To: Design. Subject: gait training wheelchair, kick-off

We supply rehabilitation clinics and care homes. Their patients can ride but cannot yet stand alone, and two therapists now lift them into a separate walking frame. We need one powered wheelchair that raises its user from sitting to standing in a body harness, then creeps forward while the user walks inside it. Plan for 200 a year at a works cost of 4,000 euros.

**User and lift**
- Users weigh up to 100 kg.
- The chair comes with the clinics' usual harness, which has two rings 430 mm apart.
- Raise the harness at least 300 mm within 40 s, starting gently. Expect one rise and one lowering every ten minutes.

**Walking**
- Level floors only.
- For the legs, leave 320 mm clear between the sides and 250 mm behind the line the user hangs on. Nothing may cross in front of the legs.

**Driving**
- 24 V, no faster than 6 km/h, and 6 degree ramps with the user seated.
- One charge covers 5 km and 20 rises with their lowerings.

**Size**
- It drives straight through doorways 800 mm wide, and walks through them at 2,100 mm high.
- With the footrests down it is at most 1,300 mm long, to fit the lifts.
- For the van it stows to 1,250 mm high without the harness. Two people load it, so the complete chair should weigh 32 kg.

**Safety**
- One press, or one broken wire in the stop circuit, stops and holds everything.
- A carer can lower the user if the electronics fail, and also if the battery is flat.
- A carer can push the chair with the drive released, and it must not drive in that state.
- The electrics follow ISO 7176-14.

**Environment**
- Indoors, 5 to 40 °C, wiped down daily with disinfectant.

Layout, materials, processes and suppliers are open. Please come back with a layout and the load cases first.

The designer's answer:

Places are (x, z) in mm: x forward from the rear axle, z up from the floor.

**1. What the lift has to do**

The user hangs on two points, so each side carries 500 N. Sitting puts 1,000 N on the seat, at worst on its front edge. The harness must also travel forward, because the walking user's legs need 250 mm behind the hanging line, where the seat and frame are.

**2. Swinging arms instead of columns**

- Telescopic columns would lift straight up. The hooks would stay at x = 163, only 42 mm ahead of the cross tube.
- A lift arm on each side, 478 mm between pins, swings through 52 degrees. It takes the hooks from (163, 1612) to (403, 1993), which is 381 mm up and 240 mm forward.
- Straps inside each arm make a near parallelogram, so the back posts only come upright, by about 10 degrees.
- At full lift the hook is 269 mm ahead of the post's pin and the strap acts 45 mm from it. Each pair of straps pulls 500 × 269 / 45 = 3.0 kN.

**3. Getting the seat out of the way**

A fixed seat would reach x = 600, right where the user stands. I hinge the seat on the posts and hang it, further forward, in two 233 mm links from the truss legs. As the posts rise, the seat folds down behind the user. The cushion ends about 315 mm behind the hanging line, with no motor of its own.

**4. A gentle start, paid for at the top**

- A rod pushing straight on the arm would need only 500 × 381 / 148 = 1.3 kN on average, but would start at full speed.
- I put a lever and link between them. Seated, the link's line passes 43 mm from the lever's pivot and 352 mm from the arm's, so the arm starts slowly.
- The price comes at full lift, where those distances are 467 and 168 mm. The hook then rises 375 mm per radian of the arm's swing, and the rod acts 150 mm from the lever's pivot. It needs 500 × 375 / 168 × 467 / 150 = 3.5 kN, or about 3.9 kN with the lift's own weight.
- One central actuator would need twice that, plus a shaft across the chair. I use one on each side.
- Each has a 42 mm gear motor giving 8 N m at 85 rpm, equal spur gears and a Tr16 × 4 screw. At 0.36 efficiency this gives 8 × 2π / 0.004 × 0.36 = 4.5 kN at 5.7 mm/s.
- A thrust bearing takes the push. A spring brake holds the screw, which may creep when shaken. An unloaded steel nut backs up the bronze one.

**5. A frame that is open in front**

- Two 70 × 30 × 5 box beams in 6061 rise at 38 degrees. A 50 × 2 cross tube joins them at (96, 202), behind the heels, and the battery's tray ties them higher up.
- A truss leg on each side runs down to the caster. With nothing across the front, caster and footplate twist it, so it is 7075 and 15 mm thick. It is milled to 8 mm at the top and 10 mm at the foot.
- The overhead arms are 15 mm 7075 plate, tapering to 6 mm. At the top slot the stress is 500 × 190 / 1,650 = 58 MPa, and the alloy yields at about 500.
- The arms are pinned upright in use and fold down behind the posts for the van.

**6. Wheels and drive**

- Geared wheel motors of 19 N m drive 254 mm wheels at 125 rpm.
- With 138 kg on a 6 degree ramp, each wheel needs 1,354 × (0.105 + 0.02) × 0.127 / 2 = 10.7 N m.
- Their brakes are spring-applied. A release lever frees each motor for pushing, and its switch shuts all the bridges.
- The 200 mm casters swivel on two 6001 bearings each.

**7. Stopping and lowering without software**

- One loop through the latching stop button feeds the main relay's coil, the gate supply and all four brakes. A press or a broken core drops them all.
- A red button on the battery runs both lifts down through relays in the controller's box, without its software.
- With a flat battery, a 5 mm hexagon key turns each screw through its gear lid. That takes 148 / 4 = 37 turns a side, half a turn on each in turn.

**8. Making 200 a year for 4,000 euros**

- **Laser-cut plate:** ladders, posts, armrests, links and cheeks. Most are flat and serve both sides, which halves the part numbers. Pin seats are reamed afterwards.
- **Sawn stock:** beams, lift arms, levers, sleeves and bars. Holes are drilled in jigs.
- **Milled or turned:** caster heads, gear cases, pins and spacers.
- **Printed PA12:** controller and pod housings, and the battery's end caps. The cost aim decides this, since each mould would be spread over only 200 pieces a year.
- **Moulded:** arm caps, at 800 a year of each hand; actuator covers; and footplates, which need ribs in glass-filled nylon. These need draft.
- **Bought:** gearmotors, wheels, lead screws, bearings, cells, joystick, switches, connectors and harness.

**9. Leads**

- Drive, lift, battery and pod leads plug into the controller under the battery. Different shells, pole counts and genders keep the circuits apart. Only the two lift leads can be swapped, which does no harm.
- The pod's lead lies in clips on the right side and bends close to the arm pins, where its length hardly changes.

**10. Order of assembly**

1. Weld the beams, cross tube, brackets and tray; machine the threads and bush seats; anodise.
2. Fit ladders, legs, motor plates, drives and wheels, then casters and footplates.
3. Build the actuators on the bench and hang them on their trunnions.
4. Pin the straps to the ladders, slide the lift arms over them, and add knuckles and caps.
5. Fit the controller, leads and battery.
6. Add the back, armrests, seat and overhead arms.
7. Push the levers into the bosses and rod eyes, and connect the links.
8. Fit the pod and harness. Prove the lift, stop, brakes and lowering.

For service, the battery comes off with two belts, the pod unplugs under the armrest, and each actuator hangs on two screws and the rod pin.

**11. Check against the brief**

- **100 kg user:** 3.9 kN needed against 4.5 kN rated. The worst spot is the base beam beside the bracket's weld. With 3 mm walls I estimate 113 MPa there in a fall into the harness, where the metal yields at 115. The beams have 5 mm walls, whose section modulus of 14.2 cm³ instead of 9.5 brings this to 113 × 9.5 / 14.2 = 76 MPa, for 1.0 kg more. To be tested first; the weld's fatigue life under the 41 MPa of each full lift must also be worked out before release.
- **Harness rings 430 mm apart:** met, hooks at 431 mm.
- **Rise of 300 mm in 40 s:** met, 381 mm in 148 / 5.7 = 26 s.
- **Gentle start:** met by the linkage; comfort to be tested.
- **One cycle in ten minutes:** met, 52 s in 600 is 9% against the motor's 10% duty.
- **320 mm between the sides:** met, 368 mm at the footplate hinge blocks with the plates folded up, and 352 mm while a caster is swung inward, or 2 × (313 − 145) = 336 mm if both are.
- **250 mm behind the hanging line:** met for the legs, 282 mm to the cross tube. At chest height the raised back pad stands 224 mm behind the line.
- **Nothing across in front:** met. The open legs give sideways in return; I estimate 11 mm at the tyre when seated.
- **Level floors:** to be tested; a user hanging free low in the lift could tip the chair backward at an estimated 8 degrees. The anti-tip wheels stand 20 mm up and touch at atan(20 / 163) = 7 degrees, before the chair tips; at 69 mm they would touch only beyond 20 degrees, and guard only the seated chair. Sills above 20 mm may catch them, and at the foot of the ramp only 20 − 163 × tan 6° = 3 mm is left, to be checked on laden, worn tyres.
- **24 V and 6 km/h:** the voltage is met, with 24 V motors on a 25.2 V battery. The speed is not shown: the rated 125 rpm gives 5.98 km/h, but a full battery's 29.4 V would give about 5.98 × 29.4 / 24 = 7.3 km/h. The controller must cap it, and hold it to a creep for walking; neither limit is in the model yet.
- **6 degree ramp:** met on torque, 10.7 of 19 N m.
- **Charge:** about 75 Wh for driving at 50% efficiency and 70 Wh for lifting, from 393 Wh. To be tested.
- **Doorway 800 mm wide:** met driving straight, at 689 mm. A caster swung outward makes it 802 mm, so turn clear of the frame.
- **Doorway 2,100 mm high:** met, 2,015 mm.
- **Length 1,300 mm:** met, about 1,133 mm.
- **Stowed height 1,250 mm:** met, 1,124 mm.
- **Mass 32 kg:** missed. The estimate is 7.6 base + 6.5 drives + 3.1 casters and footplates + 4.3 actuators + 3.8 levers and arms + 5.6 posts and overhead arms + 2.3 seat + 3.3 battery and controller + 1.3 harness = 37.8 kg. The thick open plates are part of the cause, and so are the beams' 5 mm walls. I know no cheap way to shed 5.8: will you accept that weight, 19 kg for each of the two who load it if they lift at its sides, and more for the rear one if they lift at its ends?
- **Stop, lowering, pushing with the drive released:** provided in the circuit and by the key; to be tested, with ISO 7176-14.
- **Temperature and disinfectant:** to be tested on the coated seat cover, skinned foam and seals.
- **4,000 euros:** not costed; the parts and labour must be priced before release. Shared flat plates, stock sections, printed housings and bought drives serve it.

The model that follows still has this weight, and I can't release it before the weight is agreed.

design.py (build123d, millimetres) builds the pieces and their assembly, and ends with product, the parts list, where each made piece names the folder of its shop programs. Its other words: bodies: what moves as one, the first standing still; joins: how the copies of a body hold; joints: a tree, each at 0 in the pose drawn; stops: copies that meet at the end of a range; loops: pins that close a linkage; couples: gears, screws, belts and cables; followers: pushed along until they touch; rolls: how it runs on the floor; cables: drawn only; order: each copy with the way it comes from, and how far; show: about six seconds of the product at work; along: threaded on before the wire is fixed; carries: the load of its use; yearly: how many are made in a year; spec: the ratings, loads, sizes and flows of such a product; drives: what moves each axis; tools: tool points with their payload. Part 1 of 5:

FILE: design.py
"""Gait training wheelchair. x runs forward from the rear axle, z up from the floor; the right side is -y.

Places in the side planes are (x, z); a pair called ..._Y is how far a piece's two faces lie from the middle plane.
"""
import math
from functools import cache

from build123d import *


def polar(point, length, angle):
    return (point[0] + length * math.cos(math.radians(angle)), point[1] + length * math.sin(math.radians(angle)))


def heading(a, b):
    return math.degrees(math.atan2(b[1] - a[1], b[0] - a[0]))


def offset(origin, angle, point):
    """Where a point of a link lies, if the link's origin and angle are given."""
    return polar(polar(origin, point[0], angle), point[1], angle + 90)


def within(origin, angle, point):
    """A point of the side plane as a link sees it."""
    return polar((0, 0), math.dist(origin, point), heading(origin, point) - angle)


def meet(a, from_a, b, from_b):
    """The pin that lies at these distances from a and b, to the right of the line between them."""
    span = math.dist(a, b)
    return polar(a, from_a, heading(a, b) - math.degrees(math.acos((from_a**2 + span**2 - from_b**2) / (2 * from_a * span))))


def crossing(a, angle_a, b, angle_b):
    across = within(a, angle_b, b)[1]
    return polar(a, across / math.sin(math.radians(angle_a - angle_b)), angle_a)


SIDES = RIGHT, LEFT = -1, 1
LEAD_IN, TIGHT = 0.5, 0.02  # pins and bearings are pressed into holes reamed or bored this much under size
PLAY, EDGE = 0.1, 0.3  # of a slip fit; a broken edge
TUBE_PLAY, END_PLAY = 0.3, 0.5  # beside a spigot in an extruded section; along each pivot, more than a rolled plate and its bush stray
DRAFT = 1  # of the moulded pieces
PITCH = {3: 0.5, 4: 0.7, 5: 0.8, 6: 1, 8: 1.25, 12: 1.75}
CLEAR = {3: 3.4, 4: 4.5, 5: 5.5, 6: 6.6, 8: 8.5}
PILOT = {2.2: 1.8, 2.9: 2.3, 4.2: 3.4}  # for tapping screws
CIRCLIPS, GROOVE_W = {12: (11.5, 1.8, 3.3), 16: (15.2, 2.2, 3.7)}, 1.1  # DIN 471: groove, back, lugs

# Base frame: along the beam and across it, from the rear axle
WHEEL_D, WHEEL_W, WHEEL_Y, RIM_D = 254, 54, 290, 190
AXLE, BEAM_ANGLE = (0, WHEEL_D / 2), 38
BEAM_H, BEAM_W, BEAM_WALL, BEAM_FROM, BEAM_TO = 70, 30, 5, 80, 704  # beside the bracket's weld 41 MPa under the full lift and 76 in a fall, where the metal yields at 115
BEAM_Y = (248, 248 + BEAM_W)
MID_Y = sum(BEAM_Y) / 2
TUBE_R = 2  # corner of the box sections
CROSS_AT, CROSS_D, CROSS_WALL, BEAM_CAP_T = 122, 50, 2, 2  # it passes through both walls of each beam, and is welded round in both
BOSS_AT, BOSS_D, BOSS_Y = 535, 28, (245, 284)
LEG_BOLTS_AT, LEG_BOLT_PITCH = 643, 32
LEG_BOLTS = [(LEG_BOLTS_AT + a * LEG_BOLT_PITCH / 2, b * LEG_BOLT_PITCH / 2) for a in (-1, 1) for b in (-1, 1)]
PLATE_BOLTS, PLATE_BOSS_D = [(91, -23), (91, 23), (CROSS_AT, 0)], 14  # two bosses through the beam and the cross tube's plug take them
TUBE_PLUG_RIM, TUBE_PLUG_BOSS = 3, (16, 12)
GROMMET_WALL = 1.5  # a grommet's groove
BEAM_CLIPS = [(240, 22), (390, 22), (500, 22)]  # the pod's lead runs along the inner faces of the right side
TRUNNION_AT, BRACKET_T, BRACKET_GAP, BRACKET_FROM, BRACKET_TO = (147, 150), 5, 56, 132, 208  # the gear case floats 1 each way, for the pull of the welds
FOOT_CHANNEL_H, FOOT_CHANNEL_WALL = 25, 4  # its flanges carry the cheeks' loads in to the beam
BRACKET_WINDOWS = [[(146, 60, 4), (188, 60, 4), (181, 77, 4), (146, 77, 4)], [(146, 90, 4), (175, 90, 4), (167, 109, 4), (146, 109, 4)]]
TRAY_T, TRAY_LIP, TRAY_BEND, EAR_Y = 1.5, 15, 2.5, (93.2, 96.2)
BRACKET_Y = [(MID_Y + side * BRACKET_GAP / 2, MID_Y + side * (BRACKET_GAP / 2 + BRACKET_T)) for side in SIDES]


def on_beam(along, across=0):
    return offset(AXLE, BEAM_ANGLE, (along, across))


# Ladder and truss leg
LADDER_Y, LEG_Y = (258, 268), (233, 248)  # caster and footplate twist the leg, so it is thick from the beam down
PACKER_T, PACKER_SIDE, PACKER_HOLE = LADDER_Y[0] - BEAM_Y[0] - BEAM_WALL, 50, 26
TONGUE_FROM, TONGUE_HALF = 616, BEAM_H / 2 - BEAM_WALL - 0.2
LADDER_HEAD = [(613, 566, 35), (578, 733, 12), (551, 750, 16), (547, 790, 18), (509, 791, 18), (485, 730, 13), (517, 712, 20)]
LADDER_KNEE, LADDER_KNEE_R = BEAM_TO + 17, 25  # the inside corner bears the most
LADDER_WINDOWS = [
    [(540, 673, 8), (577, 673, 8), (569, 712, 8), (531, 712, 8)],
    [(555, 618, 9), (587, 618, 9), (578, 661, 9), (544, 661, 9)],
    [(560, 606, 6), (584, 568, 8), (594, 606, 6)],
]
LADDER_CLIP, LADDER_HOLE = (548, 667), ((534, 736), 24)
LEG_OUTLINE = [
    (859, 181, 19), (859, 290, 14), (568, 517, 200), (377, 650, 200), (314, 690, 60), (223, 711, 13), (217, 685, 13),
    (322, 645, 60), (508, 481, 200), (790, 268, 10), (790, 224, 6), (821, 224, 6), (821, 181, 19),
]
HORN_T, HORN_FROM, LEG_FOOT_T, LEG_FOOT_FROM, LEG_STEP_R = 8, 30, 10, 276, 3  # its outer face is milled down above the beam, and under the caster's head
LEG_T, LEG_FOOT_Y = LEG_Y[1] - LEG_Y[0], LEG_Y[0] + LEG_FOOT_T
TRUSS_FROM, TRUSS_ANGLE, TRUSS_PITCH, TRUSS_BAYS = (506, 521), -37.6, 112, 3
TRUSS_WINDOWS = [[(47, -22, 7), (120, 20, 5), (47, 20, 6)], [(70, -19, 5), (149, -19, 6), (149, 24, 7)]]
LEG_SLOTS = [((-210, 1), 9, (-193, 3), 10), ((-166, 4), 9, (-124, 3), 13), ((-90, 3), 14, (-62, 2), 16)]
HORN_SLOT, LEG_HOLE = ((262, 686), 7, (316, 668), 10), 26  # beside the hanger's pivot; between the bolts
CASTER_BOLTS = [(803, 237), (803, 260)]

# Lift linkage
LEVER_PIVOT, LEVER_ANGLE, LEVER_L = on_beam(BOSS_AT), 145, 470
LEVER_H, LEVER_W, LEVER_WALL, LEVER_FROM, LEVER_TO = 50, 25, 2, -20, 449
LEVER_Y, INNER_CHEEK_T, OUTER_CHEEK_T = (289, 289 + LEVER_W), 4, 2.5
TIP_TO, TIP_TONGUE, TIP_SCREWS = 492, 25, (430, 441)
PIN_D, PIN_BORE, COLLAR_D, COLLAR_BORE, SPIGOT_D = 16, 11, 22, 17, 14
ROD_PIN_AT = (160, (LEVER_H + COLLAR_D) / 2)
CHEEK_R, CHEEK_FLANK, CHEEK_FLANK_R, CHEEK_SPACER_D = 70, 50, 110, 12
LASHING_EYE, LASHING_EYE_R, LASHING_HOLE = (-55, 2), 13, 14
CHEEK_SCREWS = [(174, -31), (22, -31), (-14, 31), (77, 68)]
CHEEK_OUTLINE = [(0, 0), (58, -30, 10), (80, 9, 10), (118, 11, 10), (152, -40, 6), (192, -40, 6), (190, 15, 40), (178, 50, 40), (130, 73, 90), (75, 82, 120), (0, CHEEK_R)]
INNER_CHEEK_OUTLINE = [(-26, -26, 14), (14, -42, 10), (38, -42, 10), (50, -22, 10), (152, -22, 10), (162, -40, 6), (186, -40, 8), (182, 50, 18), (77, 81, 22), (-26, 42, 10)]
INNER_CHEEK_WINDOW = [(28, -8, 8), (138, -8, 8), (138, 46, 8), (78, 57, 8), (28, 42, 8)]
ARM_CENTRE, ARM_ANGLE, ARM_L, ARM_PIVOT_UP = (533, 756), 17.5, 478, 16
ARM_H, ARM_W, ARM_WALL, ARM_END_R, CAP_L = 90, 25, 1.5, 41, 54
ARM_OPEN = (52, 28)  # one wall is cut back so far for the ladder, and for the knuckle; the other runs on to the pin and braces the end
ARM_CLIPS = [(-120, 28), (-240, 28), (-360, 28)]
ARM_Y = (MID_Y - ARM_W / 2, MID_Y + ARM_W / 2)
ARM_PIN_D, ARM_BUSH_D, ARM_BUSH_FLANGE, ARM_BUSH_LIP = 12, 15, 22, 1.5
ARM_PLAY = 0.4  # either side of ladder and knuckle: more than plate, extrusion and glue stray together
SET_SCREW = (4, 8)  # it holds an arm pin, which slides out by hand
CAP_R, CAP_WALL, CAP_PLAY, CAP_RIM_FROM, CAP_SCREWS = 47.5, 2, 0.2, 24, [(-2, -2), (30, 2)]
STRAP_W, STRAP_EYE_D, STRAP_T, STRAP_PIN_D, STRAP_Y = 16, 18, 3, 8, (254.5, 268.5)  # they keep the posts upright
STRAP_PIN_PLAY, STRAP_PIN_HEAD, E_CLIP, E_GROOVE = 0.04, (11, 1.2), (6, 12, 0.7), 0.75  # DIN 6799: groove, outside, thickness
STRAP_TIES, STRAP_TIE_D = 5, 6  # they join each pair into one strut, for a pull on the push bar
LINK_W, LINK_Y, LUG_Y, LUG_BASE = 22, (280, 288), (ARM_Y[1] - 5, ARM_Y[1] - 1), (-410, -335)
SHOULDER_D, SMALL_BUSH_D, PIVOT_HEAD = 12, 14, (17, 3)  # the lighter pivots; a screw's head across its flats, and high
RISE = 52  # of the lift arms

ARM_PIVOT = offset(ARM_CENTRE, ARM_ANGLE, (0, ARM_PIVOT_UP))
ARM_REAR = offset(ARM_CENTRE, ARM_ANGLE, (-ARM_L, 0))
POST_PIVOT = offset(ARM_REAR, ARM_ANGLE, (0, ARM_PIVOT_UP))
STRAP_FRONT, STRAP_REAR = polar(ARM_PIVOT, 42, -127), polar(POST_PIVOT, 46, -103)  # the posts lean forward early, and bring the hooks ahead of the seat
LEVER_TIP, LINK_PIVOT = polar(LEVER_PIVOT, LEVER_L, LEVER_ANGLE), (215, 575)
TRUNNION, ROD_PIN = on_beam(*TRUNNION_AT), offset(LEVER_PIVOT, LEVER_ANGLE, ROD_PIN_AT)
HANGER_TOP, HANGER_FOOT, HANGER_W, HANGER_Y = (234, 694), (396, 527), 36, (224, 232)  # the seat hangs behind the knees once the hooks have risen 200
CLOSED, ACTUATOR_ANGLE = math.dist(TRUNNION, ROD_PIN), heading(TRUNNION, ROD_PIN)

# Posts, armrests and overhead arms; stations are measured up the post from its pivot
POST_LEAN, POST_W, POST_Y, POST_BEND, DOGLEG_W = 9.5, 38, (224, 232), 436, 44
POST_SLOTS, POST_SLOT_W = [(18, 40), (68, 92), (119, 146), (185, 245), (260, 322), (335, 372), (408, 432)], 14
KNUCKLE_STATION, LOW_BAR_STATION, ARMREST_STATION, HIGH_BAR_STATION = 55, 105, 160, 390
KNUCKLE_OUTLINE, KNUCKLE_EYE_R = [(17, 120, 14), (-16, 120, 14), (-44, 64, 14), (-31, 8, 40), (-28, -43), (-8, -47), (20, -6, 20)], 11
ARMREST_ANGLE, ARMREST_Y, ARMREST_L = 8, (246, LADDER_Y[0]), 470
ARMREST_WINDOWS = [(26, 104, 2, 6), (118, 211, 6, 6), (225, 324, 11, 4), (338, 378, 13, 4)]  # rear, front, top, corner: the top chord deepens toward the root, for a push from the side
ARMREST_NOSE_WINDOW = [(385, 13, 4), (396, -2, 6), (458, -2, 3), (424, 13, 30)]
LEAD_D, LIFT_LEAD_D, LEAD_TIES, LEAD_UNDER = 5, 6, (100, 260, 372), -23.5  # the pod's lead is tied under the lower chord
COUPLING_AT, COUPLING_D, COUPLING_L = (170, -27), 12, 34  # where the pod is unplugged
LEAD_TIE = (ARMREST_Y[1] - ARMREST_Y[0], 8 + LEAD_D)
POD_BAR_SCREWS, POD_BAR_AXIS, POD_BAR_TO, POD_BAR_W, POD_BAR_TOP, POD_BAR_TIP = (406, 456), -11, 632, 10, -8, 14
POD_BAR_OUTLINE = [(396, -19, 6), (450, -22, 40), (490, -25, 60), (585, POD_BAR_TOP - POD_BAR_TIP), (POD_BAR_TO, POD_BAR_TOP - POD_BAR_TIP, 1), (POD_BAR_TO, POD_BAR_TOP, 1), (490, POD_BAR_TOP, 40), (460, 0, 30), (396, -3, 6)]
PAD_W, PAD_LOW = 48, 14
PAD_ROWS = [(76, 31, 40), (110, 35, 46), (200, 37, PAD_W), (330, 37, PAD_W), (410, 35, PAD_W), (455, 26, 46), (486, 10, 38)]  # place, top, width
PAD_UNDERSIDE = [(60, PAD_LOW), (420, PAD_LOW, 90), (500, -10)]
MAST_PIVOT, MAST_ANGLE, MAST_W, MAST_Y = (-74, 1102), 82, 34, (208, 223)
MAST_T, MAST_TIP_T, MAST_TAPER = MAST_Y[1] - MAST_Y[0], 6, (150, 560)  # thick at its foot against sway, and milled thinner from both faces toward the hook
MAST_SLOTS, MAST_SLOT_FROM, MAST_SLOT_PITCH, MAST_SLOT = 7, 56, 61, (38, 11)
HOOK, JIB_ANGLE, JIB_W, HOOK_HOLE, HOOK_PITCH = (163, 1612), 12.5, 43, 16, 52
DOGLEG_ANGLE = heading(MAST_PIVOT, offset(POST_PIVOT, POST_LEAN, (0, POST_BEND)))
LOCK, LOCK_D, TAIL_R, HUB_R = offset(MAST_PIVOT, DOGLEG_ANGLE, (55, 5)), 10, 11, 19
STOP_D, STOP_L, STOP_LOBE_R = 8, 18, 10.5
FOLD_WASHER, FOLD_SQUEEZE = (12.2, 24, 3), 0.6  # rubber under each fold screw's head: it drags with 3.5 N m, and an arm's weight turns it with 2
FOLD_SEAT = 8.05  # reamed for the fold screw's plain shank
FITTED_D, FITTED_L, FITTED_SHANK = 9, 60, 43.5  # DIN 609 M8: the knuckle's two bolts bear in reamed holes
TAIL_EDGE = heading(MAST_PIVOT, LOCK) - math.degrees(math.acos((HUB_R - TAIL_R) / math.dist(MAST_PIVOT, LOCK)))
STOP_PIN = offset(MAST_PIVOT, TAIL_EDGE, (HUB_R + STOP_D / 2 + 0.1, 34))  # ends the fold both ways
FOLD = heading(MAST_PIVOT, STOP_PIN) + 360 - MAST_ANGLE - math.degrees(math.asin((MAST_W + STOP_D + 0.2) / 2 / math.dist(MAST_PIVOT, STOP_PIN)))
BAR_D, BAR_WALL, PLUG_L, PLUG_FLANGE = 25, 1.5, 16, 4
PUSH_BAR_D, GRIP_D = 30, 36
PUSH_PLUG_L, PUSH_PLUG_THREAD, PUSH_PLUG_BORE = 28, 13, 23  # bonded, so that no weld lies where the walker's sway bends the bar

# Seat and back
SEAT_Y, SEAT_BARS, MIDDLE_BAR = (218.7, 222.7), [(205, 511), (545, 557)], 145
SEAT_ANGLE = heading(*SEAT_BARS)
SEAT_BARS.insert(1, polar(SEAT_BARS[0], MIDDLE_BAR, SEAT_ANGLE))
SEAT_OUTLINE = [(56, 614), (141, 504, 40), (162, 487, 30), (420, 503, 200), (575, 546, 10), (571, 575, 10), (225, 531, 40), (87, 642)]
SEAT_EAR_R = 21
SEAT_SLOTS = [((88, 592), (144, 519), 9), ((240, 512), (326, 520), 18), ((432, 531), (512, 549), 19)]
SEAT_WINDOW = [(99, 613, 3), (160, 523, 5), (198, 535, 3)]
SEAT_FROM, SEAT_TO, SEAT_W, SEAT_BOARD_T, CUSHION_T, CLOTH_T = -62, 400, 396, 6, 44.5, 0.5
BACK_FROM, BACK_TO, BACK_W, BACK_BOARD_T, BACK_PAD_T = 40, 470, 410, 4, 20
BOARD_SCREW_Y, BOARD_R, FOAM_DRAFT = 150, 25, 3
CORE_GRID, CORE_RIB, CORE_RIM, CORE_DEPTH = (7, 6), 6, 14, 0.85  # the foam's cores: their depth is a share of its thickness
SEAT_VENTS, BACK_VENTS = [(-32, 30), (72, 110), (244, 160)], [(-72, 36), (-225, 190)]  # middle and length of each row; none above the upper bar
VENT_Y, SEAT_VENT_W, BACK_VENT_W = (90, 150), 48, 30

# Actuator: z along the rod from the trunnions, y toward its motor
CASE_W, CASE_LOW, CASE_HIGH, CASE_BACK, CASE_FRONT, CASE_SPIGOT = 52, -32, 68, -31, 8, 20
GEAR_MODULE, GEAR_TEETH, GEAR_W, GEAR_HUB, GEAR_HUB_D, GEAR_BACKLASH, GEAR_BORE = 1.5, 28, 10, 5, 17, 0.12, 12
GEAR_SPAN, CHAMBER_R, CHAMBER_FLOOR = GEAR_MODULE * GEAR_TEETH, 23.5, -13
GEAR_AT = CHAMBER_FLOOR - GEAR_HUB - GEAR_W
GEAR_HOLE_D, GEAR_HOLES = 8, [polar((0, 0), 12.7, 30 + 60 * i) for i in range(6)]
CASE_CORE_D, CASE_CORE_DEPTH, CASE_CORES = 12, 26, [(-16, 17), (16, 17), (6, -21)]  # drilled to save weight
SPIGOT_GAP = (-17, 54)  # only the two ends of the spigot stand, for the sleeve's screws
KEY = (4, 4, 14)  # DIN 6885 A
KEY_SEAT, KEY_WAY = 2.5, 1.8
MOTOR_D, MOTOR_L, MOTOR_FACE, MOTOR_BOSS, MOTOR_PCD = 42, 149, -8, 22, 35
SCREW_SEAT, RING_RELIEF, SCREW_WAY = CHAMBER_FLOOR + 8, 20, 14  # bearing 6001
THRUST_AT, THRUST_H, THRUST_D = 5, 9, 26  # bearing 51101
LID_T, LID_SCREWS = 2, [(x, y) for x in (-20, 20) for y in (-26, 62)]
SLEEVE_WALL, SLEEVE_TO, SLEEVE_SCREW_X, SLEEVE_SCREW_AT = 1.2, 121, 19, (14, 111)
COVER_FROM, COVER_KNEE, COVER_TO, COVER_WALL, NOSE_D, NOSE_TO = 101, 196, 237, 1.6, 38, 272
COVER_FRONT = 26  # where its slope ends
SCREW_D, SCREW_LEAD, SCREW_COLLAR = 16, 4, 4
HAND_KEY, HAND_KEY_DEPTH, KEY_HOLE = 5, 8, 10  # behind the lowering button, a last resort: a hexagon key through the lid, half a turn on each side in turn
HAND_KEY_LEGS, HAND_KEY_CORNERS = (85, 33), HAND_KEY / math.cos(math.radians(30))  # ISO 2936; it is carried in a clip on the left beam
SAFETY_NUT_D, WEAR_GAP = 22, 1  # a steel nut runs unloaded under the bronze one, and takes over if that strips
END_WASHER = (6.4, 22, 3)  # it ends the stroke, and centres the screw's tip in the rod; it turns both ways, so its screw is set in high-strength threadlocker
NUT_AT, NUT_D, NUT_COLLAR, NUT_THREAD, NUT_PITCH, NUT_SPIGOT = 36, 32, 8, 24, 1.5, 18
ROD_D, ROD_BORE, ROD_EYE_W, ROD_EYE_L, BIG_BUSH_D = 28, NUT_THREAD - NUT_PITCH, 16, 30, 18
WIPER_D, WIPER_H, GUIDE_D, GUIDE_L = 34, 4, 32, 15
SWITCH_Y, SWITCH_T, SWITCH_HOLES, RAIL_T, RAIL_SCREW = -22.2, 5.8, 6.5, 4, (-12, -22)
LEAD_EXIT = (16.5, 66)
RATING_PLATE, RATING_PLATE_AT = (40, 70, 0.2), (32, 60)  # on the sleeve's outer face
LID_THREAD, TRUNNION_THREAD, SLEEVE_THREAD, RAIL_THREAD = 9.5, 12, 7.7, 7  # how deep the gear case is tapped

# Rear drive
MOTOR_PLATE_Y, DRIVE_PILOT, DRIVE_PCD = (BEAM_Y[1], BEAM_Y[1] + 6), 40, 66
DRIVE_ANGLE, DRIVE_OFFSET, DRIVE_SHAFT, DRIVE_KEY = 95, 58, 17, (5, 5, 25)
HUB_FACE, NUT_SEAT, WHEEL_KEY_AT, SPOKE_ANGLE = 33, 28, 13, 8
TIP_WHEEL, TIP_WHEEL_D, TIP_WHEEL_W, TIP_AXLE = (-163, 53), 66, 19, (10, 20)  # 20 above the floor, to touch before a user who hangs low tips the chair

# Casters and footplates
CASTER_D, CASTER_W, CASTER_Y, STEM_X, TRAIL = 200, 36, 313, 750, 45
FORK_W, FORK_T, FORK_BEND, FORK_TOP, FORK_CROWN, FORK_SPARE = 54, 5, 7, 217, (-24, 18), 22
STEM_D, STEM_COLLAR, STEM_HOLE, AXLE_HOLE = 12, 26, 12.2, 8.2
HEAD_Z, HEAD_D, HEAD_TOP, HEAD_POCKET, HEAD_FLANGE = (224, 272), 38, 282, 45, 10
BEARING_SEAT, HEAD_BORE, HEAD_SEATS = 28 - TIGHT, 25, (8, 12)
HEAD_ARC = [(859, 0), (841, 47), (800, 76)]  # x, and out from the leg
HEAD_OUTLINE = [(750, 89), (750, 51), (781, 45, 14), (790, 0)]
HEAD_POCKET_OUTLINE = [(791.5, HEAD_FLANGE, 6.5), (855, HEAD_FLANGE, 6.5), (838, 51, 60), (799, 73, 50), (769, 80.5, 6.5), (769, 51, 6.5), (784, 48, 17)]
REFLECTOR_H, REFLECTOR_T, REFLECTOR_ENDS = 28, 3, (0.06, 0.97)
FOOT_HINGE, FOOT_Y, FOOT_ANGLE = (835, 225), 214, 11.5
FOOT_FROM, FOOT_TO, FOOT_REACH, FOOT_R, FOOT_SKIN, FOOT_PIN = -45, 102, 209, 10, 3, (8, 80)
FOOT_BORE, FOOT_RIB, FOOT_RIBS = FOOT_PIN[0] + 0.3, 2.4, ((-32, -12, 12, 32, 66), (28, 90, 150))
BLOCK_L, BLOCK_T, BLOCK_ENDS, BLOCK_LEDGE, BLOCK_SCREWS = 28, 7, (-41, 34), 30, (23, -33)
LEDGE_LOW, KNUCKLE_GAP, BLOCK_WASHER = -21, 1.7, (8.2, 16, 2)  # a rubber washer is squeezed by 15% in each gap, and holds the plate up
BLOCK_BACK = FOOT_Y - LEG_Y[0]
BLOCK_CORNER = (BLOCK_BACK + BLOCK_T, BLOCK_ENDS[1])
FOOT_UP = round(heading((0, 0), BLOCK_CORNER) - math.degrees(math.asin(FOOT_R / math.hypot(*BLOCK_CORNER))), 1)

# Battery and controller: x across the chair, y across the beam, z along it
BATTERY_AT, BATTERY_H, BATTERY_D, BATTERY_WALL, BATTERY_R, BATTERY_L = (159, 257), 90, 80, 1.2, 4, 324
END_CAP_T, END_CAP_IN, END_SCREW_Z, CELLS_X = 8, 14, 26, (-104, 116)
ROCKER_HOLE, ROCKER_RELIEF = (19.2, 13), 2  # as the 21 x 15 snap-in rocker asks; its corners are relieved under the bezel
ROCKER_CORNERS = [(a * (ROCKER_HOLE[0] / 2 - 0.7), b * (ROCKER_HOLE[1] / 2 - 0.7)) for a, b in ((1, 1), (-1, 1), (-1, -1), (1, -1))]
ROCKER_AT, CHARGE_AT, BREAKER_AT, BELT_X, BELT_W, BELT_T = (-134, 0), (-20, -14), (-18, 18), 108, 20, 1.5
LOWER_AT, LOWER_D, LOWER_TRAVEL = (134, 16), 19, 2.5  # the emergency lowering button, on top of the case under the carer's hand
TRAY_FLOOR = BATTERY_AT[1] - BATTERY_H / 2
CONTROLLER_AT, SINK_T = (BATTERY_AT[0], 170), 2.5
BOX_L, BOX_H, BOX_D, BOX_WALL, BOX_LID_T, BOX_R = 186, 108, 34, 2, 2, 4
BOX_BAY = 36  # the housing runs on behind its base, and leaves room to bend the cores between sockets and terminals
BOX_REAR = -BOX_H / 2 - BOX_BAY
BOX_SCREWS = [(x, y) for x in (-87.5, 87.5) for y in (-44, 25)]
BOX_LID_SCREWS = [(x, y) for x in (-87.5, 87.5) for y in (BOX_REAR + 5.5, -BOX_BAY / 2, 48.5)] + [(18, BOX_REAR + 5.5), (-18, BOX_REAR + 5.5), (0, 48.5)]
EAR_SCREWS, SEAL_W, SEAL_T, SEAL_SQUEEZE = [(-36, 27), (36, 27)], 3, 2, 0.6
# Shell and poles. No two circuits mate, since only the battery's socket has pins; the two lifts may change places, since each lead carries all of its own side
PLUGS = {"Battery": (21, 5), "Right drive": (21, 4), "Left drive": (21, 5), "Lift": (21, 12), "Pod": (13, 6), "Charging": (21, 3)}
SOCKET_Z, POD_SOCKET = 16, (8, 13)  # each socket stands in line with its terminal; the pod's is in the right end
BOARD_L, BOARD_Y, BOARD_T, BOARD_UP = 160, (-46, 50), 1.6, 5
BOARD_HOLES = [(side * x, y) for x, y in ((19, -25), (55, -41), (75, 45)) for side in SIDES] + [(0, 40)]
TERMINAL_ROW, TERMINAL_UP, TERMINAL_MOUTH, DRIVE_BRIDGE_X, LIFT_BRIDGE_X = -22, 7, 8, 35.5, 60
LIFT_TERMINAL, LOWER_PLUG = (71, -38), (-18, -39)
BRAKE_PLUG, LIFT_PLUG, POD_PLUG = (20.5, -12), (75.5, -8), (75.5, 12)  # on the board
HEAT_PAD, HEAT_PAD_Y = (24, 20), 14  # under each drive's four switches

# Joystick pod: z = 0 is the seam under its lid
POD_AT, POD_ANGLE, POD_WALL, POD_LID_T = (642, 912), 14, 2.5, 3
POD_Y = ARMREST_Y[1] + POD_BAR_W / 2
POD_ROWS = [(0, -44, 128, 74), (-14, -48, 118, 76), (-36, -44, 64, 68), (-54, -28, 26, 40)]  # height, rear, front, width
POD_SCREWS, POD_FOOT_SCREWS = [(-35, -13), (-35, 13), (24, -30), (24, 30), (116, 0)], (598, 620)
STICK_AT, STICK_PIVOT, STICK_SCREWS, STICK_TILT = -6, -4, 29, 18
KEYS, KEY_D, GAUGE_AT, MAT_T = [(x, y) for x in (58, 74, 90) for y in (-10, 10)], 10, 44, 1.5
HORN_AT, HORN_SKIN, MAT_SQUEEZE, MAT_RIM = (66, -20), 0.4, 0.3, 1.2  # the keymat seals the seam and the horn's holes
STOP_BUTTON, STOP_TRAVEL, STOP_PANEL = (44, 36, -22), 4, 5  # on the pod's inboard flank, under the rider's thumb
STOP_KEY = (1.7, 17.9)  # IEC 60947-5-1, 16 mm: the notch's width, and the size over hole and notch
MAT_POSTS = [(x, y) for x in (50, 82) for y in (-16, 16)]
KEY_BOARD, KEY_BOARD_Z, KEY_BOARD_HOLES = (32, 100, 54), -8.2, [(x, y) for x in (36, 94) for y in (-22.5, 22.5)]
KEY_BOARD_PLUGS = [(37, -9), (37, 9), (88, 0)]  # the lead's, the joystick's and the stop button's, on its underside

HOOK_WIRE, HOOK_R, HOOK_EYE_R, HOOK_L, HOOK_SWING, RING_WIRE, RING_R, RING_DROP = 8, 14, 8, 83, 9, 6, 28, 12
GATE_L, GATE_SLEEVE = 46, (11, 16)
HOOK_Y, WEBBING, WEBBING_T, STRAP_SLANT = sum(MAST_Y) / 2, 45, 3, 7.6
STRAP_ENDS, SLIDERS_UP = [(-44, -325), (94, -305)], [(205, 58), (128, 60)]
VEST_ROWS = [(-812, -62, 222, 366, 110), (-612, -80, 172, 372, 100), (-380, -88, 146, 362, 56)]  # height, rear, front, width, corner
VEST_T, VEST_BELTS = 8, (-760, -660)
VEST_NECK = [(-100, -500), (-56, -470), (-44, -412, 14), (-2, -412, 14), (22, -470, 18), (60, -470, 18), (80, -390, 14), (126, -390, 14), (140, -500), (240, -640), (240, -300), (-100, -300)]
CUFF_AT, CUFF_D, CUFF_W = (290, 105, -900), 150, 90


def linkage(rise):
    """How far each link has turned, and the rods have run out, when the lift arms have risen by so many degrees."""
    def swung(point, about, angle):
        return polar(about, math.dist(about, point), heading(about, point) + angle)

    post, link = swung(POST_PIVOT, ARM_PIVOT, -rise), swung(LINK_PIVOT, ARM_PIVOT, -rise)
    tip = meet(LEVER_PIVOT, LEVER_L, link, math.dist(LEVER_TIP, LINK_PIVOT))
    strap = meet(post, math.dist(POST_PIVOT, STRAP_REAR), STRAP_FRONT, math.dist(STRAP_FRONT, STRAP_REAR))
    foot = meet(post, math.dist(POST_PIVOT, HANGER_FOOT), HANGER_TOP, math.dist(HANGER_TOP, HANGER_FOOT))
    turn = {
        "arm": -rise,
        "lever": heading(LEVER_PIVOT, tip) - LEVER_ANGLE,
        "link": heading(tip, link) - heading(LEVER_TIP, LINK_PIVOT),
        "straps": heading(STRAP_FRONT, strap) - heading(STRAP_FRONT, STRAP_REAR),
        "posts": heading(post, strap) - heading(POST_PIVOT, STRAP_REAR),
        "seat": heading(post, foot) - heading(POST_PIVOT, HANGER_FOOT),
        "hanger": heading(HANGER_TOP, foot) - heading(HANGER_TOP, HANGER_FOOT),
    }
    pin = swung(ROD_PIN, LEVER_PIVOT, turn["lever"])
    turn["actuator"] = heading(TRUNNION, pin) - ACTUATOR_ANGLE
    return {**{name: (angle + 180) % 360 - 180 for name, angle in turn.items()}, "stroke": math.dist(TRUNNION, pin) - CLOSED}


STROKE = round(linkage(RISE)["stroke"])
SCREW_TO = NUT_AT + NUT_COLLAR + NUT_SPIGOT + STROKE
SWITCH_PAST = 3  # at each end stop the nut's edge is this far past a switch's middle, and has pressed its leaf in by 1.4
SWITCH_AT = (NUT_AT + SWITCH_PAST, NUT_AT + NUT_COLLAR + STROKE - SWITCH_PAST)
LEAF_HINGE, LEAF_L, LEAF_T, LEAF_FREE = (-5.4, 5.3), 10.8, 0.3, 12.5
NUT_EDGE = (SWITCH_PAST, -SWITCH_Y - NUT_D / 2)
LEAF_PRESSED = heading(LEAF_HINGE, NUT_EDGE) - math.degrees(math.asin(LEAF_T / 2 / math.dist(LEAF_HINGE, NUT_EDGE)))


# Shapes that many pieces share
def rounded_edges(corners):
    """The edges of a closed outline through (x, y) or (x, y, radius)."""
    ends = []
    for before, corner, after in zip(corners[-1:] + corners[:-1], corners, corners[1:] + corners[:1]):
        here = Vector(*corner[:2])
        back, ahead = ((Vector(*other[:2]) - here).normalized() for other in (before, after))
        radius, half = sum(corner[2:]), math.radians(back.get_angle(ahead)) / 2
        cut = radius / math.tan(half)
        ends.append((here + back * cut, here + (back + ahead).normalized() * (radius / math.sin(half) - radius) if radius else None, here + ahead * cut))
    edges = []
    for (start, middle, end), following in zip(ends, ends[1:] + ends[:1]):
        if middle is not None:
            edges.append(Edge.make_three_point_arc(start, middle, end))
        if (following[0] - end).length > 1e-6:
            edges.append(Edge.make_line(end, following[0]))
    return edges


def face_up(edges):
    face = Face(Wire(edges))
    return face if face.normal_at().Z > 0 else -face


class Outline(BaseSketchObject):
    """A polygon whose corners may have a radius, seen from origin."""

    def __init__(self, corners, origin=(0, 0), mode=Mode.ADD):
        super().__init__(face_up(rounded_edges([(c[0] - origin[0], c[1] - origin[1], *c[2:]) for c in corners])), mode=mode)


class Link(BaseSketchObject):
    """Two circles and the tangents between them."""

    def __init__(self, a, radius_a, b, radius_b, mode=Mode.ADD):
        way, spread = heading(a, b), math.degrees(math.acos((radius_a - radius_b) / math.dist(a, b)))
        rear = [polar(a, radius_a, way + turn) for turn in (spread, 180, -spread)]
        front = [polar(b, radius_b, way + turn) for turn in (-spread, 0, spread)]
        edges = [Edge.make_three_point_arc(*rear), Edge.make_line(rear[2], front[0]), Edge.make_three_point_arc(*front), Edge.make_line(front[2], rear[0])]
        super().__init__(face_up(edges), mode=mode)


class BoxSection(BaseSketchObject):
    def __init__(self, width, height, wall, radius=TUBE_R, mode=Mode.ADD):
        def rim(inset):
            x, y = width / 2 - inset, height / 2 - inset
            return Wire(rounded_edges([(a * x, b * y, max(radius - inset, 0)) for a, b in ((-1, -1), (1, -1), (1, 1), (-1, 1))]))

        super().__init__(Face(rim(0), [rim(wall)]), mode=mode)


class Turned(BasePartObject):
    """A profile of (radius, z) or (radius, z, corner radius), revolved about z."""

    def __init__(self, profile, mode=Mode.ADD):
        super().__init__(Solid.revolve(Plane.XZ * Face(Wire(rounded_edges(profile))), 360, Axis.Z), mode=mode)


def chamfered(diameter, length, chamfer):
    r = diameter / 2
    return [(0, 0), (r - chamfer, 0), (r, chamfer), (r, length - chamfer), (r - chamfer, length), (0, length)]


class Round(BasePartObject):
    """A cylinder between two heights."""

    def __init__(self, diameter, low, high, mode=Mode.ADD):
        super().__init__(Solid.make_cylinder(diameter / 2, high - low, Plane.XY.offset(low)), mode=mode)


class Block(BasePartObject):
    """A box between two limits along each axis."""

    def __init__(self, x, y, z, mode=Mode.ADD):
        low = [min(span) for span in (x, y, z)]
        super().__init__(Solid.make_box(*(max(span) - min(span) for span in (x, y, z)), Plane(low)), mode=mode)


class Seat(Turned):
    """A reamed hole from z = 0 to length, with a lead-in at both ends."""

    def __init__(self, diameter, length, lead=LEAD_IN):
        r = diameter / 2
        super().__init__([(0, 0), (r + lead, 0), (r, lead), (r, length - lead), (r + lead, length), (0, length)], Mode.SUBTRACT)


class CirclipGroove(Turned):
    """To DIN 471, from z upward."""

    def __init__(self, shaft, z):
        floor = CIRCLIPS[shaft][0] / 2
        super().__init__([(floor, z), (shaft, z), (shaft, z + GROOVE_W), (floor, z + GROOVE_W)], Mode.SUBTRACT)


class Tapped(Turned):
    """A blind thread from z = 0 downward, and the drilled hole under it."""

    def __init__(self, size, depth):
        core, floor = (size - PITCH[size]) / 2, -depth - 2 * PITCH[size]
        super().__init__([(0, 2), (size / 2, 2), (size / 2, -depth), (core, -depth), (core, floor), (0, floor - core * math.tan(math.radians(31)))], Mode.SUBTRACT)


class Cored(Turned):
    """A blind hole from z = 0 downward, that ends in the drill's point."""

    def __init__(self, diameter, depth):
        super().__init__([(0, 0), (diameter / 2, 0), (diameter / 2, -depth), (0, -depth - 0.18 * diameter)], Mode.SUBTRACT)


def facing(point, way):
    """A place whose z points along way."""
    return Location(Plane(point, z_dir=way))


# Base frame
CROSS_SEAT = CROSS_D + 2 * PLAY


def make_base_beam():
    with BuildPart() as beam:
        with BuildSketch(Plane.YZ.offset(BEAM_FROM)):
            with Locations((0, BEAM_W / 2)):
                BoxSection(BEAM_H, BEAM_W, BEAM_WALL)
        extrude(amount=BEAM_TO - BEAM_FROM)
        with Locations((BOSS_AT, 0)):
            Hole(BOSS_D / 2)
        with Locations(*LEG_BOLTS):
            Hole(CLEAR[8] / 2, BEAM_W / 2)
        with Locations((CROSS_AT, 0)):
            Hole(CROSS_SEAT / 2)
        with Locations(*[(x, side * y) for x, y in BEAM_CLIPS for side in SIDES]):  # the pod goes on either side
            Hole(PILOT[2.9] / 2, BEAM_W / 2)
        with Locations(*PLATE_BOLTS[:2]):
            Hole(PLATE_BOSS_D / 2)
    return beam.part


def round_tube(diameter, wall, length, pilots=()):
    with BuildPart() as tube:
        Round(diameter, -length / 2, length / 2)
        Hole(diameter / 2 - wall)
        for z in pilots:
            with Locations(facing((0, diameter / 2, z), (0, 1, 0))):
                Hole(PILOT[4.2] / 2, diameter / 2)
    return tube.part


def make_cross_tube():
    return round_tube(CROSS_D, CROSS_WALL, 2 * BEAM_Y[1])


TUBE_PLUG_R = CROSS_D / 2 - CROSS_WALL - 0.2
TUBE_PLUG_PROFILE = [(0, -TUBE_PLUG_BOSS[1]), (TUBE_PLUG_BOSS[0] / 2, -TUBE_PLUG_BOSS[1]), (TUBE_PLUG_BOSS[0] / 2 + 1, -TUBE_PLUG_RIM), (TUBE_PLUG_R, -TUBE_PLUG_RIM), (TUBE_PLUG_R, 0), (0, 0)]


def make_tube_plug():
    """Its face is flush with the beam's, and the welds there are dressed for the motor plate."""
    with BuildPart() as plug:
        Turned(TUBE_PLUG_PROFILE)
        Hole(8 / 2)
    return plug.part


def make_plate_boss():
    return spacer(PLATE_BOSS_D - PLAY, 8, BEAM_W)


def make_beam_cap():
    """A little smaller than the beam, which leaves a corner for the weld."""
    with BuildPart() as cap:
        with BuildSketch():
            RectangleRounded(BEAM_W - BEAM_WALL, BEAM_H - BEAM_WALL, TUBE_R)
        extrude(amount=BEAM_CAP_T)
    return cap.part


BOSS_L = BOSS_Y[1] - BOSS_Y[0]


def make_pivot_boss():
    with BuildPart() as boss:
        Turned(chamfered(BOSS_D - PLAY, BOSS_L, LEAD_IN))
        Seat(BIG_BUSH_D, BOSS_L)
    return boss.part


def make_bracket_foot():
    with BuildPart() as foot:
        with BuildSketch(Plane.YZ):
            half, inner = (BRACKET_TO - BRACKET_FROM) / 2, (BRACKET_TO - BRACKET_FROM) / 2 - FOOT_CHANNEL_WALL
            Outline([(-half, 0), (half, 0), (half, FOOT_CHANNEL_H), (-half, FOOT_CHANNEL_H)])
            Outline([(-inner, FOOT_CHANNEL_WALL), (inner, FOOT_CHANNEL_WALL), (inner, FOOT_CHANNEL_H), (-inner, FOOT_CHANNEL_H)], mode=Mode.SUBTRACT)
        extrude(amount=BRACKET_GAP / 2, both=True)
    return foot.part


def bracket_cheek(top, windows):
    low = BEAM_H / 2
    with BuildPart() as cheek:
        with BuildSketch():
            Outline([(BRACKET_FROM, low, 1), (BRACKET_TO, low, 1), (BRACKET_TO, low + FOOT_CHANNEL_H + 2, 8), *top], TRUNNION_AT)
            for window in BRACKET_WINDOWS + windows:
                Outline(window, TRUNNION_AT, Mode.SUBTRACT)
        extrude(amount=BRACKET_T)
        Seat(SMALL_BUSH_D, BRACKET_T)
    return cheek.part


def make_bracket_cheek():
    x, y = TRUNNION_AT
    return bracket_cheek([(x + 10, y + 15, 15), (BRACKET_FROM, y + 15, 14)], [])


def make_carrier_cheek():
    """The inboard cheek goes on up to the battery tray"""
    top = TRAY_FLOOR - TRAY_T
    return bracket_cheek([(165, 146, 40), (188, top), (BRACKET_FROM, top)], [[(143, 172, 5), (162, 172, 5), (171, 198, 5), (143, 198, 5)]])


def make_controller_ear():
    """From the middle of the controller's base."""
    top, (half, low) = TRAY_FLOOR - TRAY_T - CONTROLLER_AT[1], EAR_SCREWS[1]
    with BuildPart() as ear:
        with BuildSketch():
            Outline([(-half - 6, top), (-half - 6, low - 6, 5), (8 - half, low - 6, 3), (14 - half, low + 2, 3), (half - 14, low + 2, 3), (half - 8, low - 6, 3), (half + 6, low - 6, 5), (half + 6, top)])
            with Locations(*EAR_SCREWS):
                Circle(CLEAR[4] / 2, mode=Mode.SUBTRACT)
        extrude(amount=EAR_Y[1] - EAR_Y[0])
    return ear.part


def channel(half, thickness, bend, height):
    """The section of a bent U that stands on y = 0."""
    inner = half - thickness
    return [(-half, height), (-half, 0, bend + thickness), (half, 0, bend + thickness), (half, height), (inner, height), (inner, thickness, bend), (-inner, thickness, bend), (-inner, height)]


TRAY_HALF, TRAY_WINDOWS = BATTERY_D / 2 + 0.3 + TRAY_T, [(-170, 84), (0, 160), (170, 84)]  # middle, length
TRAY_WINDOW_W, TRAY_WINDOW_R = 64, 10  # the heads of the battery's screws lie in the outer ones


def make_battery_tray():
    with BuildPart() as tray:
        with BuildSketch(Plane.YZ):
            Outline(channel(TRAY_HALF, TRAY_T, TRAY_BEND, TRAY_LIP))
        extrude(amount=BRACKET_Y[0][0], both=True)
        with BuildSketch():
            for x, length in TRAY_WINDOWS:
                with Locations((x, 0)):
                    RectangleRounded(length, TRAY_WINDOW_W, TRAY_WINDOW_R)
        extrude(amount=TRAY_T, mode=Mode.SUBTRACT)
    return tray.part


def set_screw_seat(angle, thickness, reach):
    """Where a set screw's hole comes out of a plate's edge, so far from the arm pin at the origin."""
    return facing((*polar((0, 0), reach, angle), thickness / 2), (*polar((0, 0), 1, angle), 0))


LADDER_SET, KNUCKLE_SET = (0, 24), (180, 32)  # angle, reach


def make_ladder():
    def seen(point):
        return within(ARM_PIVOT, 0, point)

    thickness = LADDER_Y[1] - LADDER_Y[0]
    tongue = [(*on_beam(LADDER_KNEE, TONGUE_HALF), LADDER_KNEE_R), (*on_beam(TONGUE_FROM, TONGUE_HALF), 12), (*on_beam(TONGUE_FROM, -TONGUE_HALF), 12)]
    knee = crossing(on_beam(0, -TONGUE_HALF), BEAM_ANGLE, LADDER_HEAD[1][:2], heading(*LADDER_HEAD[:2]))
    with BuildPart() as ladder:
        with BuildSketch():
            Outline([*tongue, (*knee, LADDER_HEAD[0][2]), *LADDER_HEAD[1:]], ARM_PIVOT)
            for window in LADDER_WINDOWS:
                Outline(window, ARM_PIVOT, Mode.SUBTRACT)
            Link(seen(on_beam(682, -2)), 14, seen(on_beam(696, -4)), 13, Mode.SUBTRACT)
            for centre, size in ((on_beam(LEG_BOLTS_AT), PACKER_HOLE), LADDER_HOLE):
                with Locations(seen(centre)):
                    Circle(size / 2, mode=Mode.SUBTRACT)
            with Locations(*[seen(on_beam(*bolt)) for bolt in LEG_BOLTS]):
                Circle(8 / 2, mode=Mode.SUBTRACT)
        extrude(amount=thickness)
        Seat(ARM_PIN_D, thickness)
        with Locations(set_screw_seat(LADDER_SET[0], thickness, LADDER_SET[1])):
            Hole(SET_SCREW[0] / 2, LADDER_SET[1])
        with Locations(seen(STRAP_FRONT)):
            Seat(STRAP_PIN_D + 2, thickness)
        with Locations(seen(LADDER_CLIP)):
            Hole(PILOT[2.9] / 2)
    return ladder.part


def make_packer():
    with BuildPart() as packer:
        with BuildSketch():
            Rectangle(PACKER_SIDE, PACKER_SIDE)
            with GridLocations(LEG_BOLT_PITCH, LEG_BOLT_PITCH, 2, 2):
                Circle(CLEAR[8] / 2, mode=Mode.SUBTRACT)
            Circle(PACKER_HOLE / 2, mode=Mode.SUBTRACT)
        extrude(amount=PACKER_T)
    return packer.part


FOOT_BOLTS = [offset(FOOT_HINGE, FOOT_ANGLE, (0, z)) for z in BLOCK_SCREWS]


def make_beam_plug():
    """Closes the beam's mouth beside the ladder, and is open at the back. From the beam's end."""
    half, width, wall = BEAM_H / 2 - BEAM_WALL - PLAY / 2, (PACKER_T - PLAY) / 2, 1.5
    with BuildPart() as plug:
        Block((-8, 0), (-half, half), (-width, width))
        Block((-8, -wall), (wall - half, half - wall), (wall - width, width - wall), Mode.SUBTRACT)
    return plug.part


def truss_leg_blank():
    def holes(points):
        return Locations(*[within(TRUSS_FROM, 0, point) for point in points])

    with BuildPart() as leg:
        with BuildSketch():
            Outline(LEG_OUTLINE, TRUSS_FROM)
            with Locations(Rot(0, 0, TRUSS_ANGLE)):
                for slot in LEG_SLOTS:
                    Link(*slot, Mode.SUBTRACT)
                with Locations(*[(bay * TRUSS_PITCH, 0) for bay in range(TRUSS_BAYS)]):
                    for window in TRUSS_WINDOWS:
                        Outline(window, mode=Mode.SUBTRACT)
            Link(within(TRUSS_FROM, 0, HORN_SLOT[0]), HORN_SLOT[1], within(TRUSS_FROM, 0, HORN_SLOT[2]), HORN_SLOT[3], Mode.SUBTRACT)
            with holes([on_beam(LEG_BOLTS_AT)]):
                Circle(LEG_HOLE / 2, mode=Mode.SUBTRACT)
            for points, size in (([on_beam(*bolt) for bolt in LEG_BOLTS] + CASTER_BOLTS, CLEAR[8]), ([HANGER_TOP], 8), (FOOT_BOLTS[:1], CLEAR[6]), (FOOT_BOLTS[1:], 6)):
                with holes(points):
                    Circle(size / 2, mode=Mode.SUBTRACT)
        extrude(amount=LEG_T)
    return leg.part


LEG_STEPS = [  # a point of each step, the way that is milled down, and the thickness left
    (within(TRUSS_FROM, 0, on_beam(LEG_BOLTS_AT, HORN_FROM)), BEAM_ANGLE + 90, HORN_T),
    (within(TRUSS_FROM, 0, (CASTER_BOLTS[0][0], LEG_FOOT_FROM)), -90, LEG_FOOT_T),
]

def make_truss_leg_right():
    """Its inner face is z = 0."""
    with BuildPart() as leg:
        add(truss_leg_blank())
        for point, angle, left in LEG_STEPS:
            with BuildSketch(Plane(point, x_dir=polar((0, 0), 1, angle), z_dir=polar((0, 0), 1, angle - 90))):
                Outline([(0, left, LEG_STEP_R), (400, left), (400, 2 * LEG_T), (0, 2 * LEG_T)])
            extrude(amount=200, both=True, mode=Mode.SUBTRACT)
    return leg.part


def make_truss_leg_left():
    with BuildPart() as leg:
        add(make_truss_leg_right().mirror(Plane.XY.offset(LEG_T / 2)))
    return leg.part


# Rear drive
DRIVE_BOLTS = [polar((0, 0), DRIVE_PCD / 2, 45 + 90 * i) for i in range(4)]


def make_motor_plate():
    tail, thickness = within(AXLE, BEAM_ANGLE, TIP_WHEEL), MOTOR_PLATE_Y[1] - MOTOR_PLATE_Y[0]
    with BuildPart() as plate:
        with BuildSketch():
            Circle(48)
            Outline([(0, -33), (118, -33, 6), (128, -47, 4), (147, -47, 4), (147, 33, 8), (0, 33)])
            Link((0, 0), 27, tail, 11)
            Link(polar((0, 0), 60, heading((0, 0), tail)), 12, polar((0, 0), 140, heading((0, 0), tail)), 6, Mode.SUBTRACT)
            Circle(DRIVE_PILOT / 2 + 0.2, mode=Mode.SUBTRACT)
            with Locations(*[offset((0, 0), DRIVE_ANGLE - BEAM_ANGLE, bolt) for bolt in DRIVE_BOLTS]):
                Circle(CLEAR[6] / 2, mode=Mode.SUBTRACT)
            with PolarLocations(DRIVE_PCD / 2, 4, DRIVE_ANGLE - BEAM_ANGLE):
                Circle(7, mode=Mode.SUBTRACT)
            with Locations(*PLATE_BOLTS):
                Circle(CLEAR[8] / 2, mode=Mode.SUBTRACT)
            Link((64, 0), 15, (97, 0), 10, Mode.SUBTRACT)
            with Locations(tail):
                Circle(8 / 2, mode=Mode.SUBTRACT)
        extrude(amount=thickness)
    return plate.part


def make_drive_gearbox():
    with BuildPart() as case:
        with BuildSketch():
            Link((0, 0), 46, (DRIVE_OFFSET, 0), 45)
        extrude(amount=-42)
        fillet(case.edges().group_by(Axis.Z)[0], 6)
        Round(DRIVE_PILOT, 0, 5)
        Round(20.1, -30, 5, Mode.SUBTRACT)
        with Locations(*DRIVE_BOLTS):
            Hole(6 / 2, 14)
    return case.part


def make_drive_motor():
    with BuildPart() as motor:
        with Locations((DRIVE_OFFSET, 0)):
            Turned([(0, -42), (38, -42), (42, -46), (42, -100), (38, -103), (38, -128, 5), (0, -128)])
    return motor.part


def make_brake_lever():
    with BuildPart() as lever:
        with BuildSketch(Plane.XY.offset(-128)):
            Link((DRIVE_OFFSET, 0), 9, (DRIVE_OFFSET + 30, 0), 5)
            Link((DRIVE_OFFSET + 30, -18), 5, (DRIVE_OFFSET + 30, 18), 5)
        extrude(amount=-8)
    return lever.part


DRIVE_THREAD = [WHEEL_Y - BEAM_Y[1] + NUT_SEAT + z for z in (-1, 18)]


def make_drive_shaft():
    shoulder = WHEEL_Y - 2 - BEAM_Y[1]
    with BuildPart() as shaft:
        Round(20, -30, shoulder)
        Round(DRIVE_SHAFT - 0.02, shoulder, DRIVE_THREAD[0])
        Round(12, *DRIVE_THREAD)
        with BuildSketch(Plane.YZ.offset(DRIVE_SHAFT / 2 - 3)):
            with Locations((0, shoulder + 2 + WHEEL_KEY_AT)):
                SlotOverall(DRIVE_KEY[2], DRIVE_KEY[0], rotation=90)
        extrude(amount=5, mode=Mode.SUBTRACT)
    return shaft.part


def make_rear_tyre():
    r, rim = WHEEL_D / 2, RIM_D / 2
    with BuildPart() as tyre:
        Turned([(20, 28), (rim - 5, 28), (rim - 5, 5), (rim + 6, 0, 8), (r, 0, 19), (r, WHEEL_W, 19), (rim + 6, WHEEL_W, 8), (rim, 46), (rim, HUB_FACE), (20, HUB_FACE)])
        for z in (20, WHEEL_W - 20):
            Turned([(r - 2, z - 1), (r + 1, z - 1), (r + 1, z + 1), (r - 2, z + 1)], Mode.SUBTRACT)
    return tyre.part


def make_rear_hub():
    rim, face = RIM_D / 2, 46
    with BuildPart() as hub:
        with BuildSketch(Plane.XY.offset(HUB_FACE)):
            Circle(rim)
            Circle(rim - 7, mode=Mode.SUBTRACT)
            with BuildSketch(mode=Mode.PRIVATE) as between:
                Circle(45)
                Circle(39, mode=Mode.SUBTRACT)
                with PolarLocations(rim / 2, 3):
                    Rectangle(rim, 20, mode=Mode.SUBTRACT)
            add(between.sketch)
            with PolarLocations(0, 3):
                with Locations((56, -12), (56, 12)):
                    Rectangle(68, 7)
            Circle(29)
            Circle(16, mode=Mode.SUBTRACT)
        extrude(amount=face - HUB_FACE)
        Round(40, -2, HUB_FACE)
        Round(32, NUT_SEAT, HUB_FACE, Mode.SUBTRACT)
        Hole(DRIVE_SHAFT / 2)
        Block((0, DRIVE_SHAFT / 2 + 2.3), (-DRIVE_KEY[0] / 2, DRIVE_KEY[0] / 2), (-2, HUB_FACE), Mode.SUBTRACT)
    return hub.part


def make_hub_cap():
    with BuildPart() as cap:
        Turned([(0, 49), (23, 49, 2), (23, 46), (16, 46), (16, 38), (14, 38), (14, 46.5), (0, 46.5)])
    return cap.part


def make_anti_tip_wheel():
    r, w = TIP_WHEEL_D / 2, TIP_WHEEL_W
    with BuildPart() as wheel:
        Turned([(0, 0), (11, 0), (12, 7), (21, 7), (22, 0), (r, 0, 6), (r, w, 6), (22, w), (21, w - 7), (12, w - 7), (11, w), (0, w)])
        Hole(TIP_AXLE[0] / 2 + 0.1)
    return wheel.part


def spacer(outside, bore, length):
    with BuildPart() as sleeve:
        Turned(chamfered(outside, length, EDGE))
        Hole(bore / 2)
    return sleeve.part


# Casters
def make_caster_tyre():
    r, w = CASTER_D / 2, CASTER_W / 2
    with BuildPart() as tyre:
        Turned([(16, -9), (62, -9), (70, -w, 8), (r, -w, 16), (r, w, 16), (70, w, 8), (62, 9), (16, 9)])
    return tyre.part


def make_caster_hub():
    w = CASTER_W / 2
    with BuildPart() as hub:
        for plane in (Plane.XY.offset(9), Plane.XY.offset(-14)):
            with BuildSketch(plane):
                with PolarLocations(0, 3):
                    Outline([(12, -9), (56, -15, 7), (56, 15, 7), (12, 9)])
                    Outline([(22, -4, 2), (50, -8, 3), (50, 8, 3), (22, 4, 2)], mode=Mode.SUBTRACT)
            extrude(amount=5)
        Round(32, -w, w)
        Hole(18.5 / 2)
        with Locations((0, 0, -w), (0, 0, w)):
            Hole(22 / 2 - TIGHT, 7)  # bearing 608
    return hub.part


WHEEL_SPACER = (12, AXLE_HOLE, CASTER_W - 14)


def make_wheel_spacer():
    return spacer(*WHEEL_SPACER)


FORK_SPACER = (12, AXLE_HOLE, (FORK_W - CASTER_W) / 2 - FORK_T)


def make_fork_spacer():
    return spacer(*FORK_SPACER)


FORK_AXLE = (-TRAIL, CASTER_D / 2 - FORK_TOP)
FORK_SPARE_HOLE = polar(FORK_AXLE, FORK_SPARE, heading((sum(FORK_CROWN) / 2, -16), FORK_AXLE))
FORK_TOE = [(*offset(FORK_SPARE_HOLE, heading(FORK_AXLE, FORK_SPARE_HOLE), (13, across)), 12) for across in (-16, 16)]
FORK_LEG = [(FORK_CROWN[0], -24, 20), *FORK_TOE, (FORK_CROWN[1], -24, 20)]


def make_caster_fork():
    """The stem's axis is y, and the crown's top is y = 0."""
    rear, front = FORK_CROWN
    with BuildPart() as fork:
        with BuildSketch(Plane.XY.offset(-FORK_W / 2)):
            Outline([(front, 0), (rear, 0), *FORK_LEG])
            with Locations(FORK_AXLE, FORK_SPARE_HOLE):
                Circle(AXLE_HOLE / 2, mode=Mode.SUBTRACT)
        extrude(amount=FORK_W)
        with BuildSketch(Plane((0, 0, 0), x_dir=(0, 0, 1), z_dir=(1, 0, 0))):
            Outline(channel(FORK_W / 2, FORK_T, FORK_BEND, FORK_TOP))
        extrude(amount=CASTER_D, both=True, mode=Mode.INTERSECT)
        with Locations(facing((0, 0, 0), (0, 1, 0))):
            Hole(STEM_HOLE / 2, 2 * FORK_T)
    return fork.part


STEM_SEAT, STEM_CLIP, STEM_THREAD = HEAD_Z[0] - FORK_TOP, HEAD_TOP - 4 - FORK_TOP, (-FORK_T - 16, -FORK_T + 1)


def stem_profile():
    """Its collar shields the lower bearing; the bearings' seat is k5."""
    r, seat, collar, shield, top, tip = STEM_D / 2, (STEM_D + 0.01) / 2, STEM_COLLAR / 2, STEM_SEAT - 0.5, STEM_CLIP + 3, STEM_THREAD[0]
    return [
        (0, tip), (r - 1.2, tip), (r, tip + 1.2), (r, 0), (collar, 0), (collar, shield - LEAD_IN), (collar - LEAD_IN, shield), (8, shield), (8, STEM_SEAT), (seat, STEM_SEAT),
        (seat, top - LEAD_IN), (seat - LEAD_IN, top), (0, top),
    ]


def make_caster_stem():
    with BuildPart() as stem:
        Turned(stem_profile())
        CirclipGroove(STEM_D, STEM_CLIP)
    return stem.part


STEM_SPACER = (16, STEM_HOLE, HEAD_TOP - HEAD_Z[0] - sum(HEAD_SEATS))


def make_stem_spacer():
    return spacer(*STEM_SPACER)


def make_stem_cap():
    with BuildPart() as cap:
        Turned([(0, 8), (HEAD_D / 2 - 1, 8, 5), (HEAD_D / 2 - 1, 0), (14.02, 0), (14.02, -3), (13.5, -3.7), (12, -3.7), (12, 5), (0, 5)])
    return cap.part


def head_point(point):
    """x from the stem, y out from the leg."""
    return (point[0] - STEM_X, *point[1:])


HEAD_STEM = (0, CASTER_Y - LEG_FOOT_Y)


def head_plan():
    """Without the stem's boss."""
    arc = [head_point(point) for point in HEAD_ARC]
    with BuildSketch() as sketch:
        Outline([head_point(point) for point in (HEAD_ARC[0], HEAD_ARC[2], *HEAD_OUTLINE)])
        with BuildLine():
            ThreePointArc(*arc)
            Line(arc[2], arc[0])
        make_face()
    return sketch.sketch


HEAD_H, HEAD_BOSS_H = HEAD_Z[1] - HEAD_Z[0], HEAD_TOP - HEAD_Z[0]
HEAD_THREADS = [((x - STEM_X, 0, z - HEAD_Z[0]), size) for (x, z), size in (*[(bolt, 8) for bolt in CASTER_BOLTS], (FOOT_BOLTS[0], 6))]
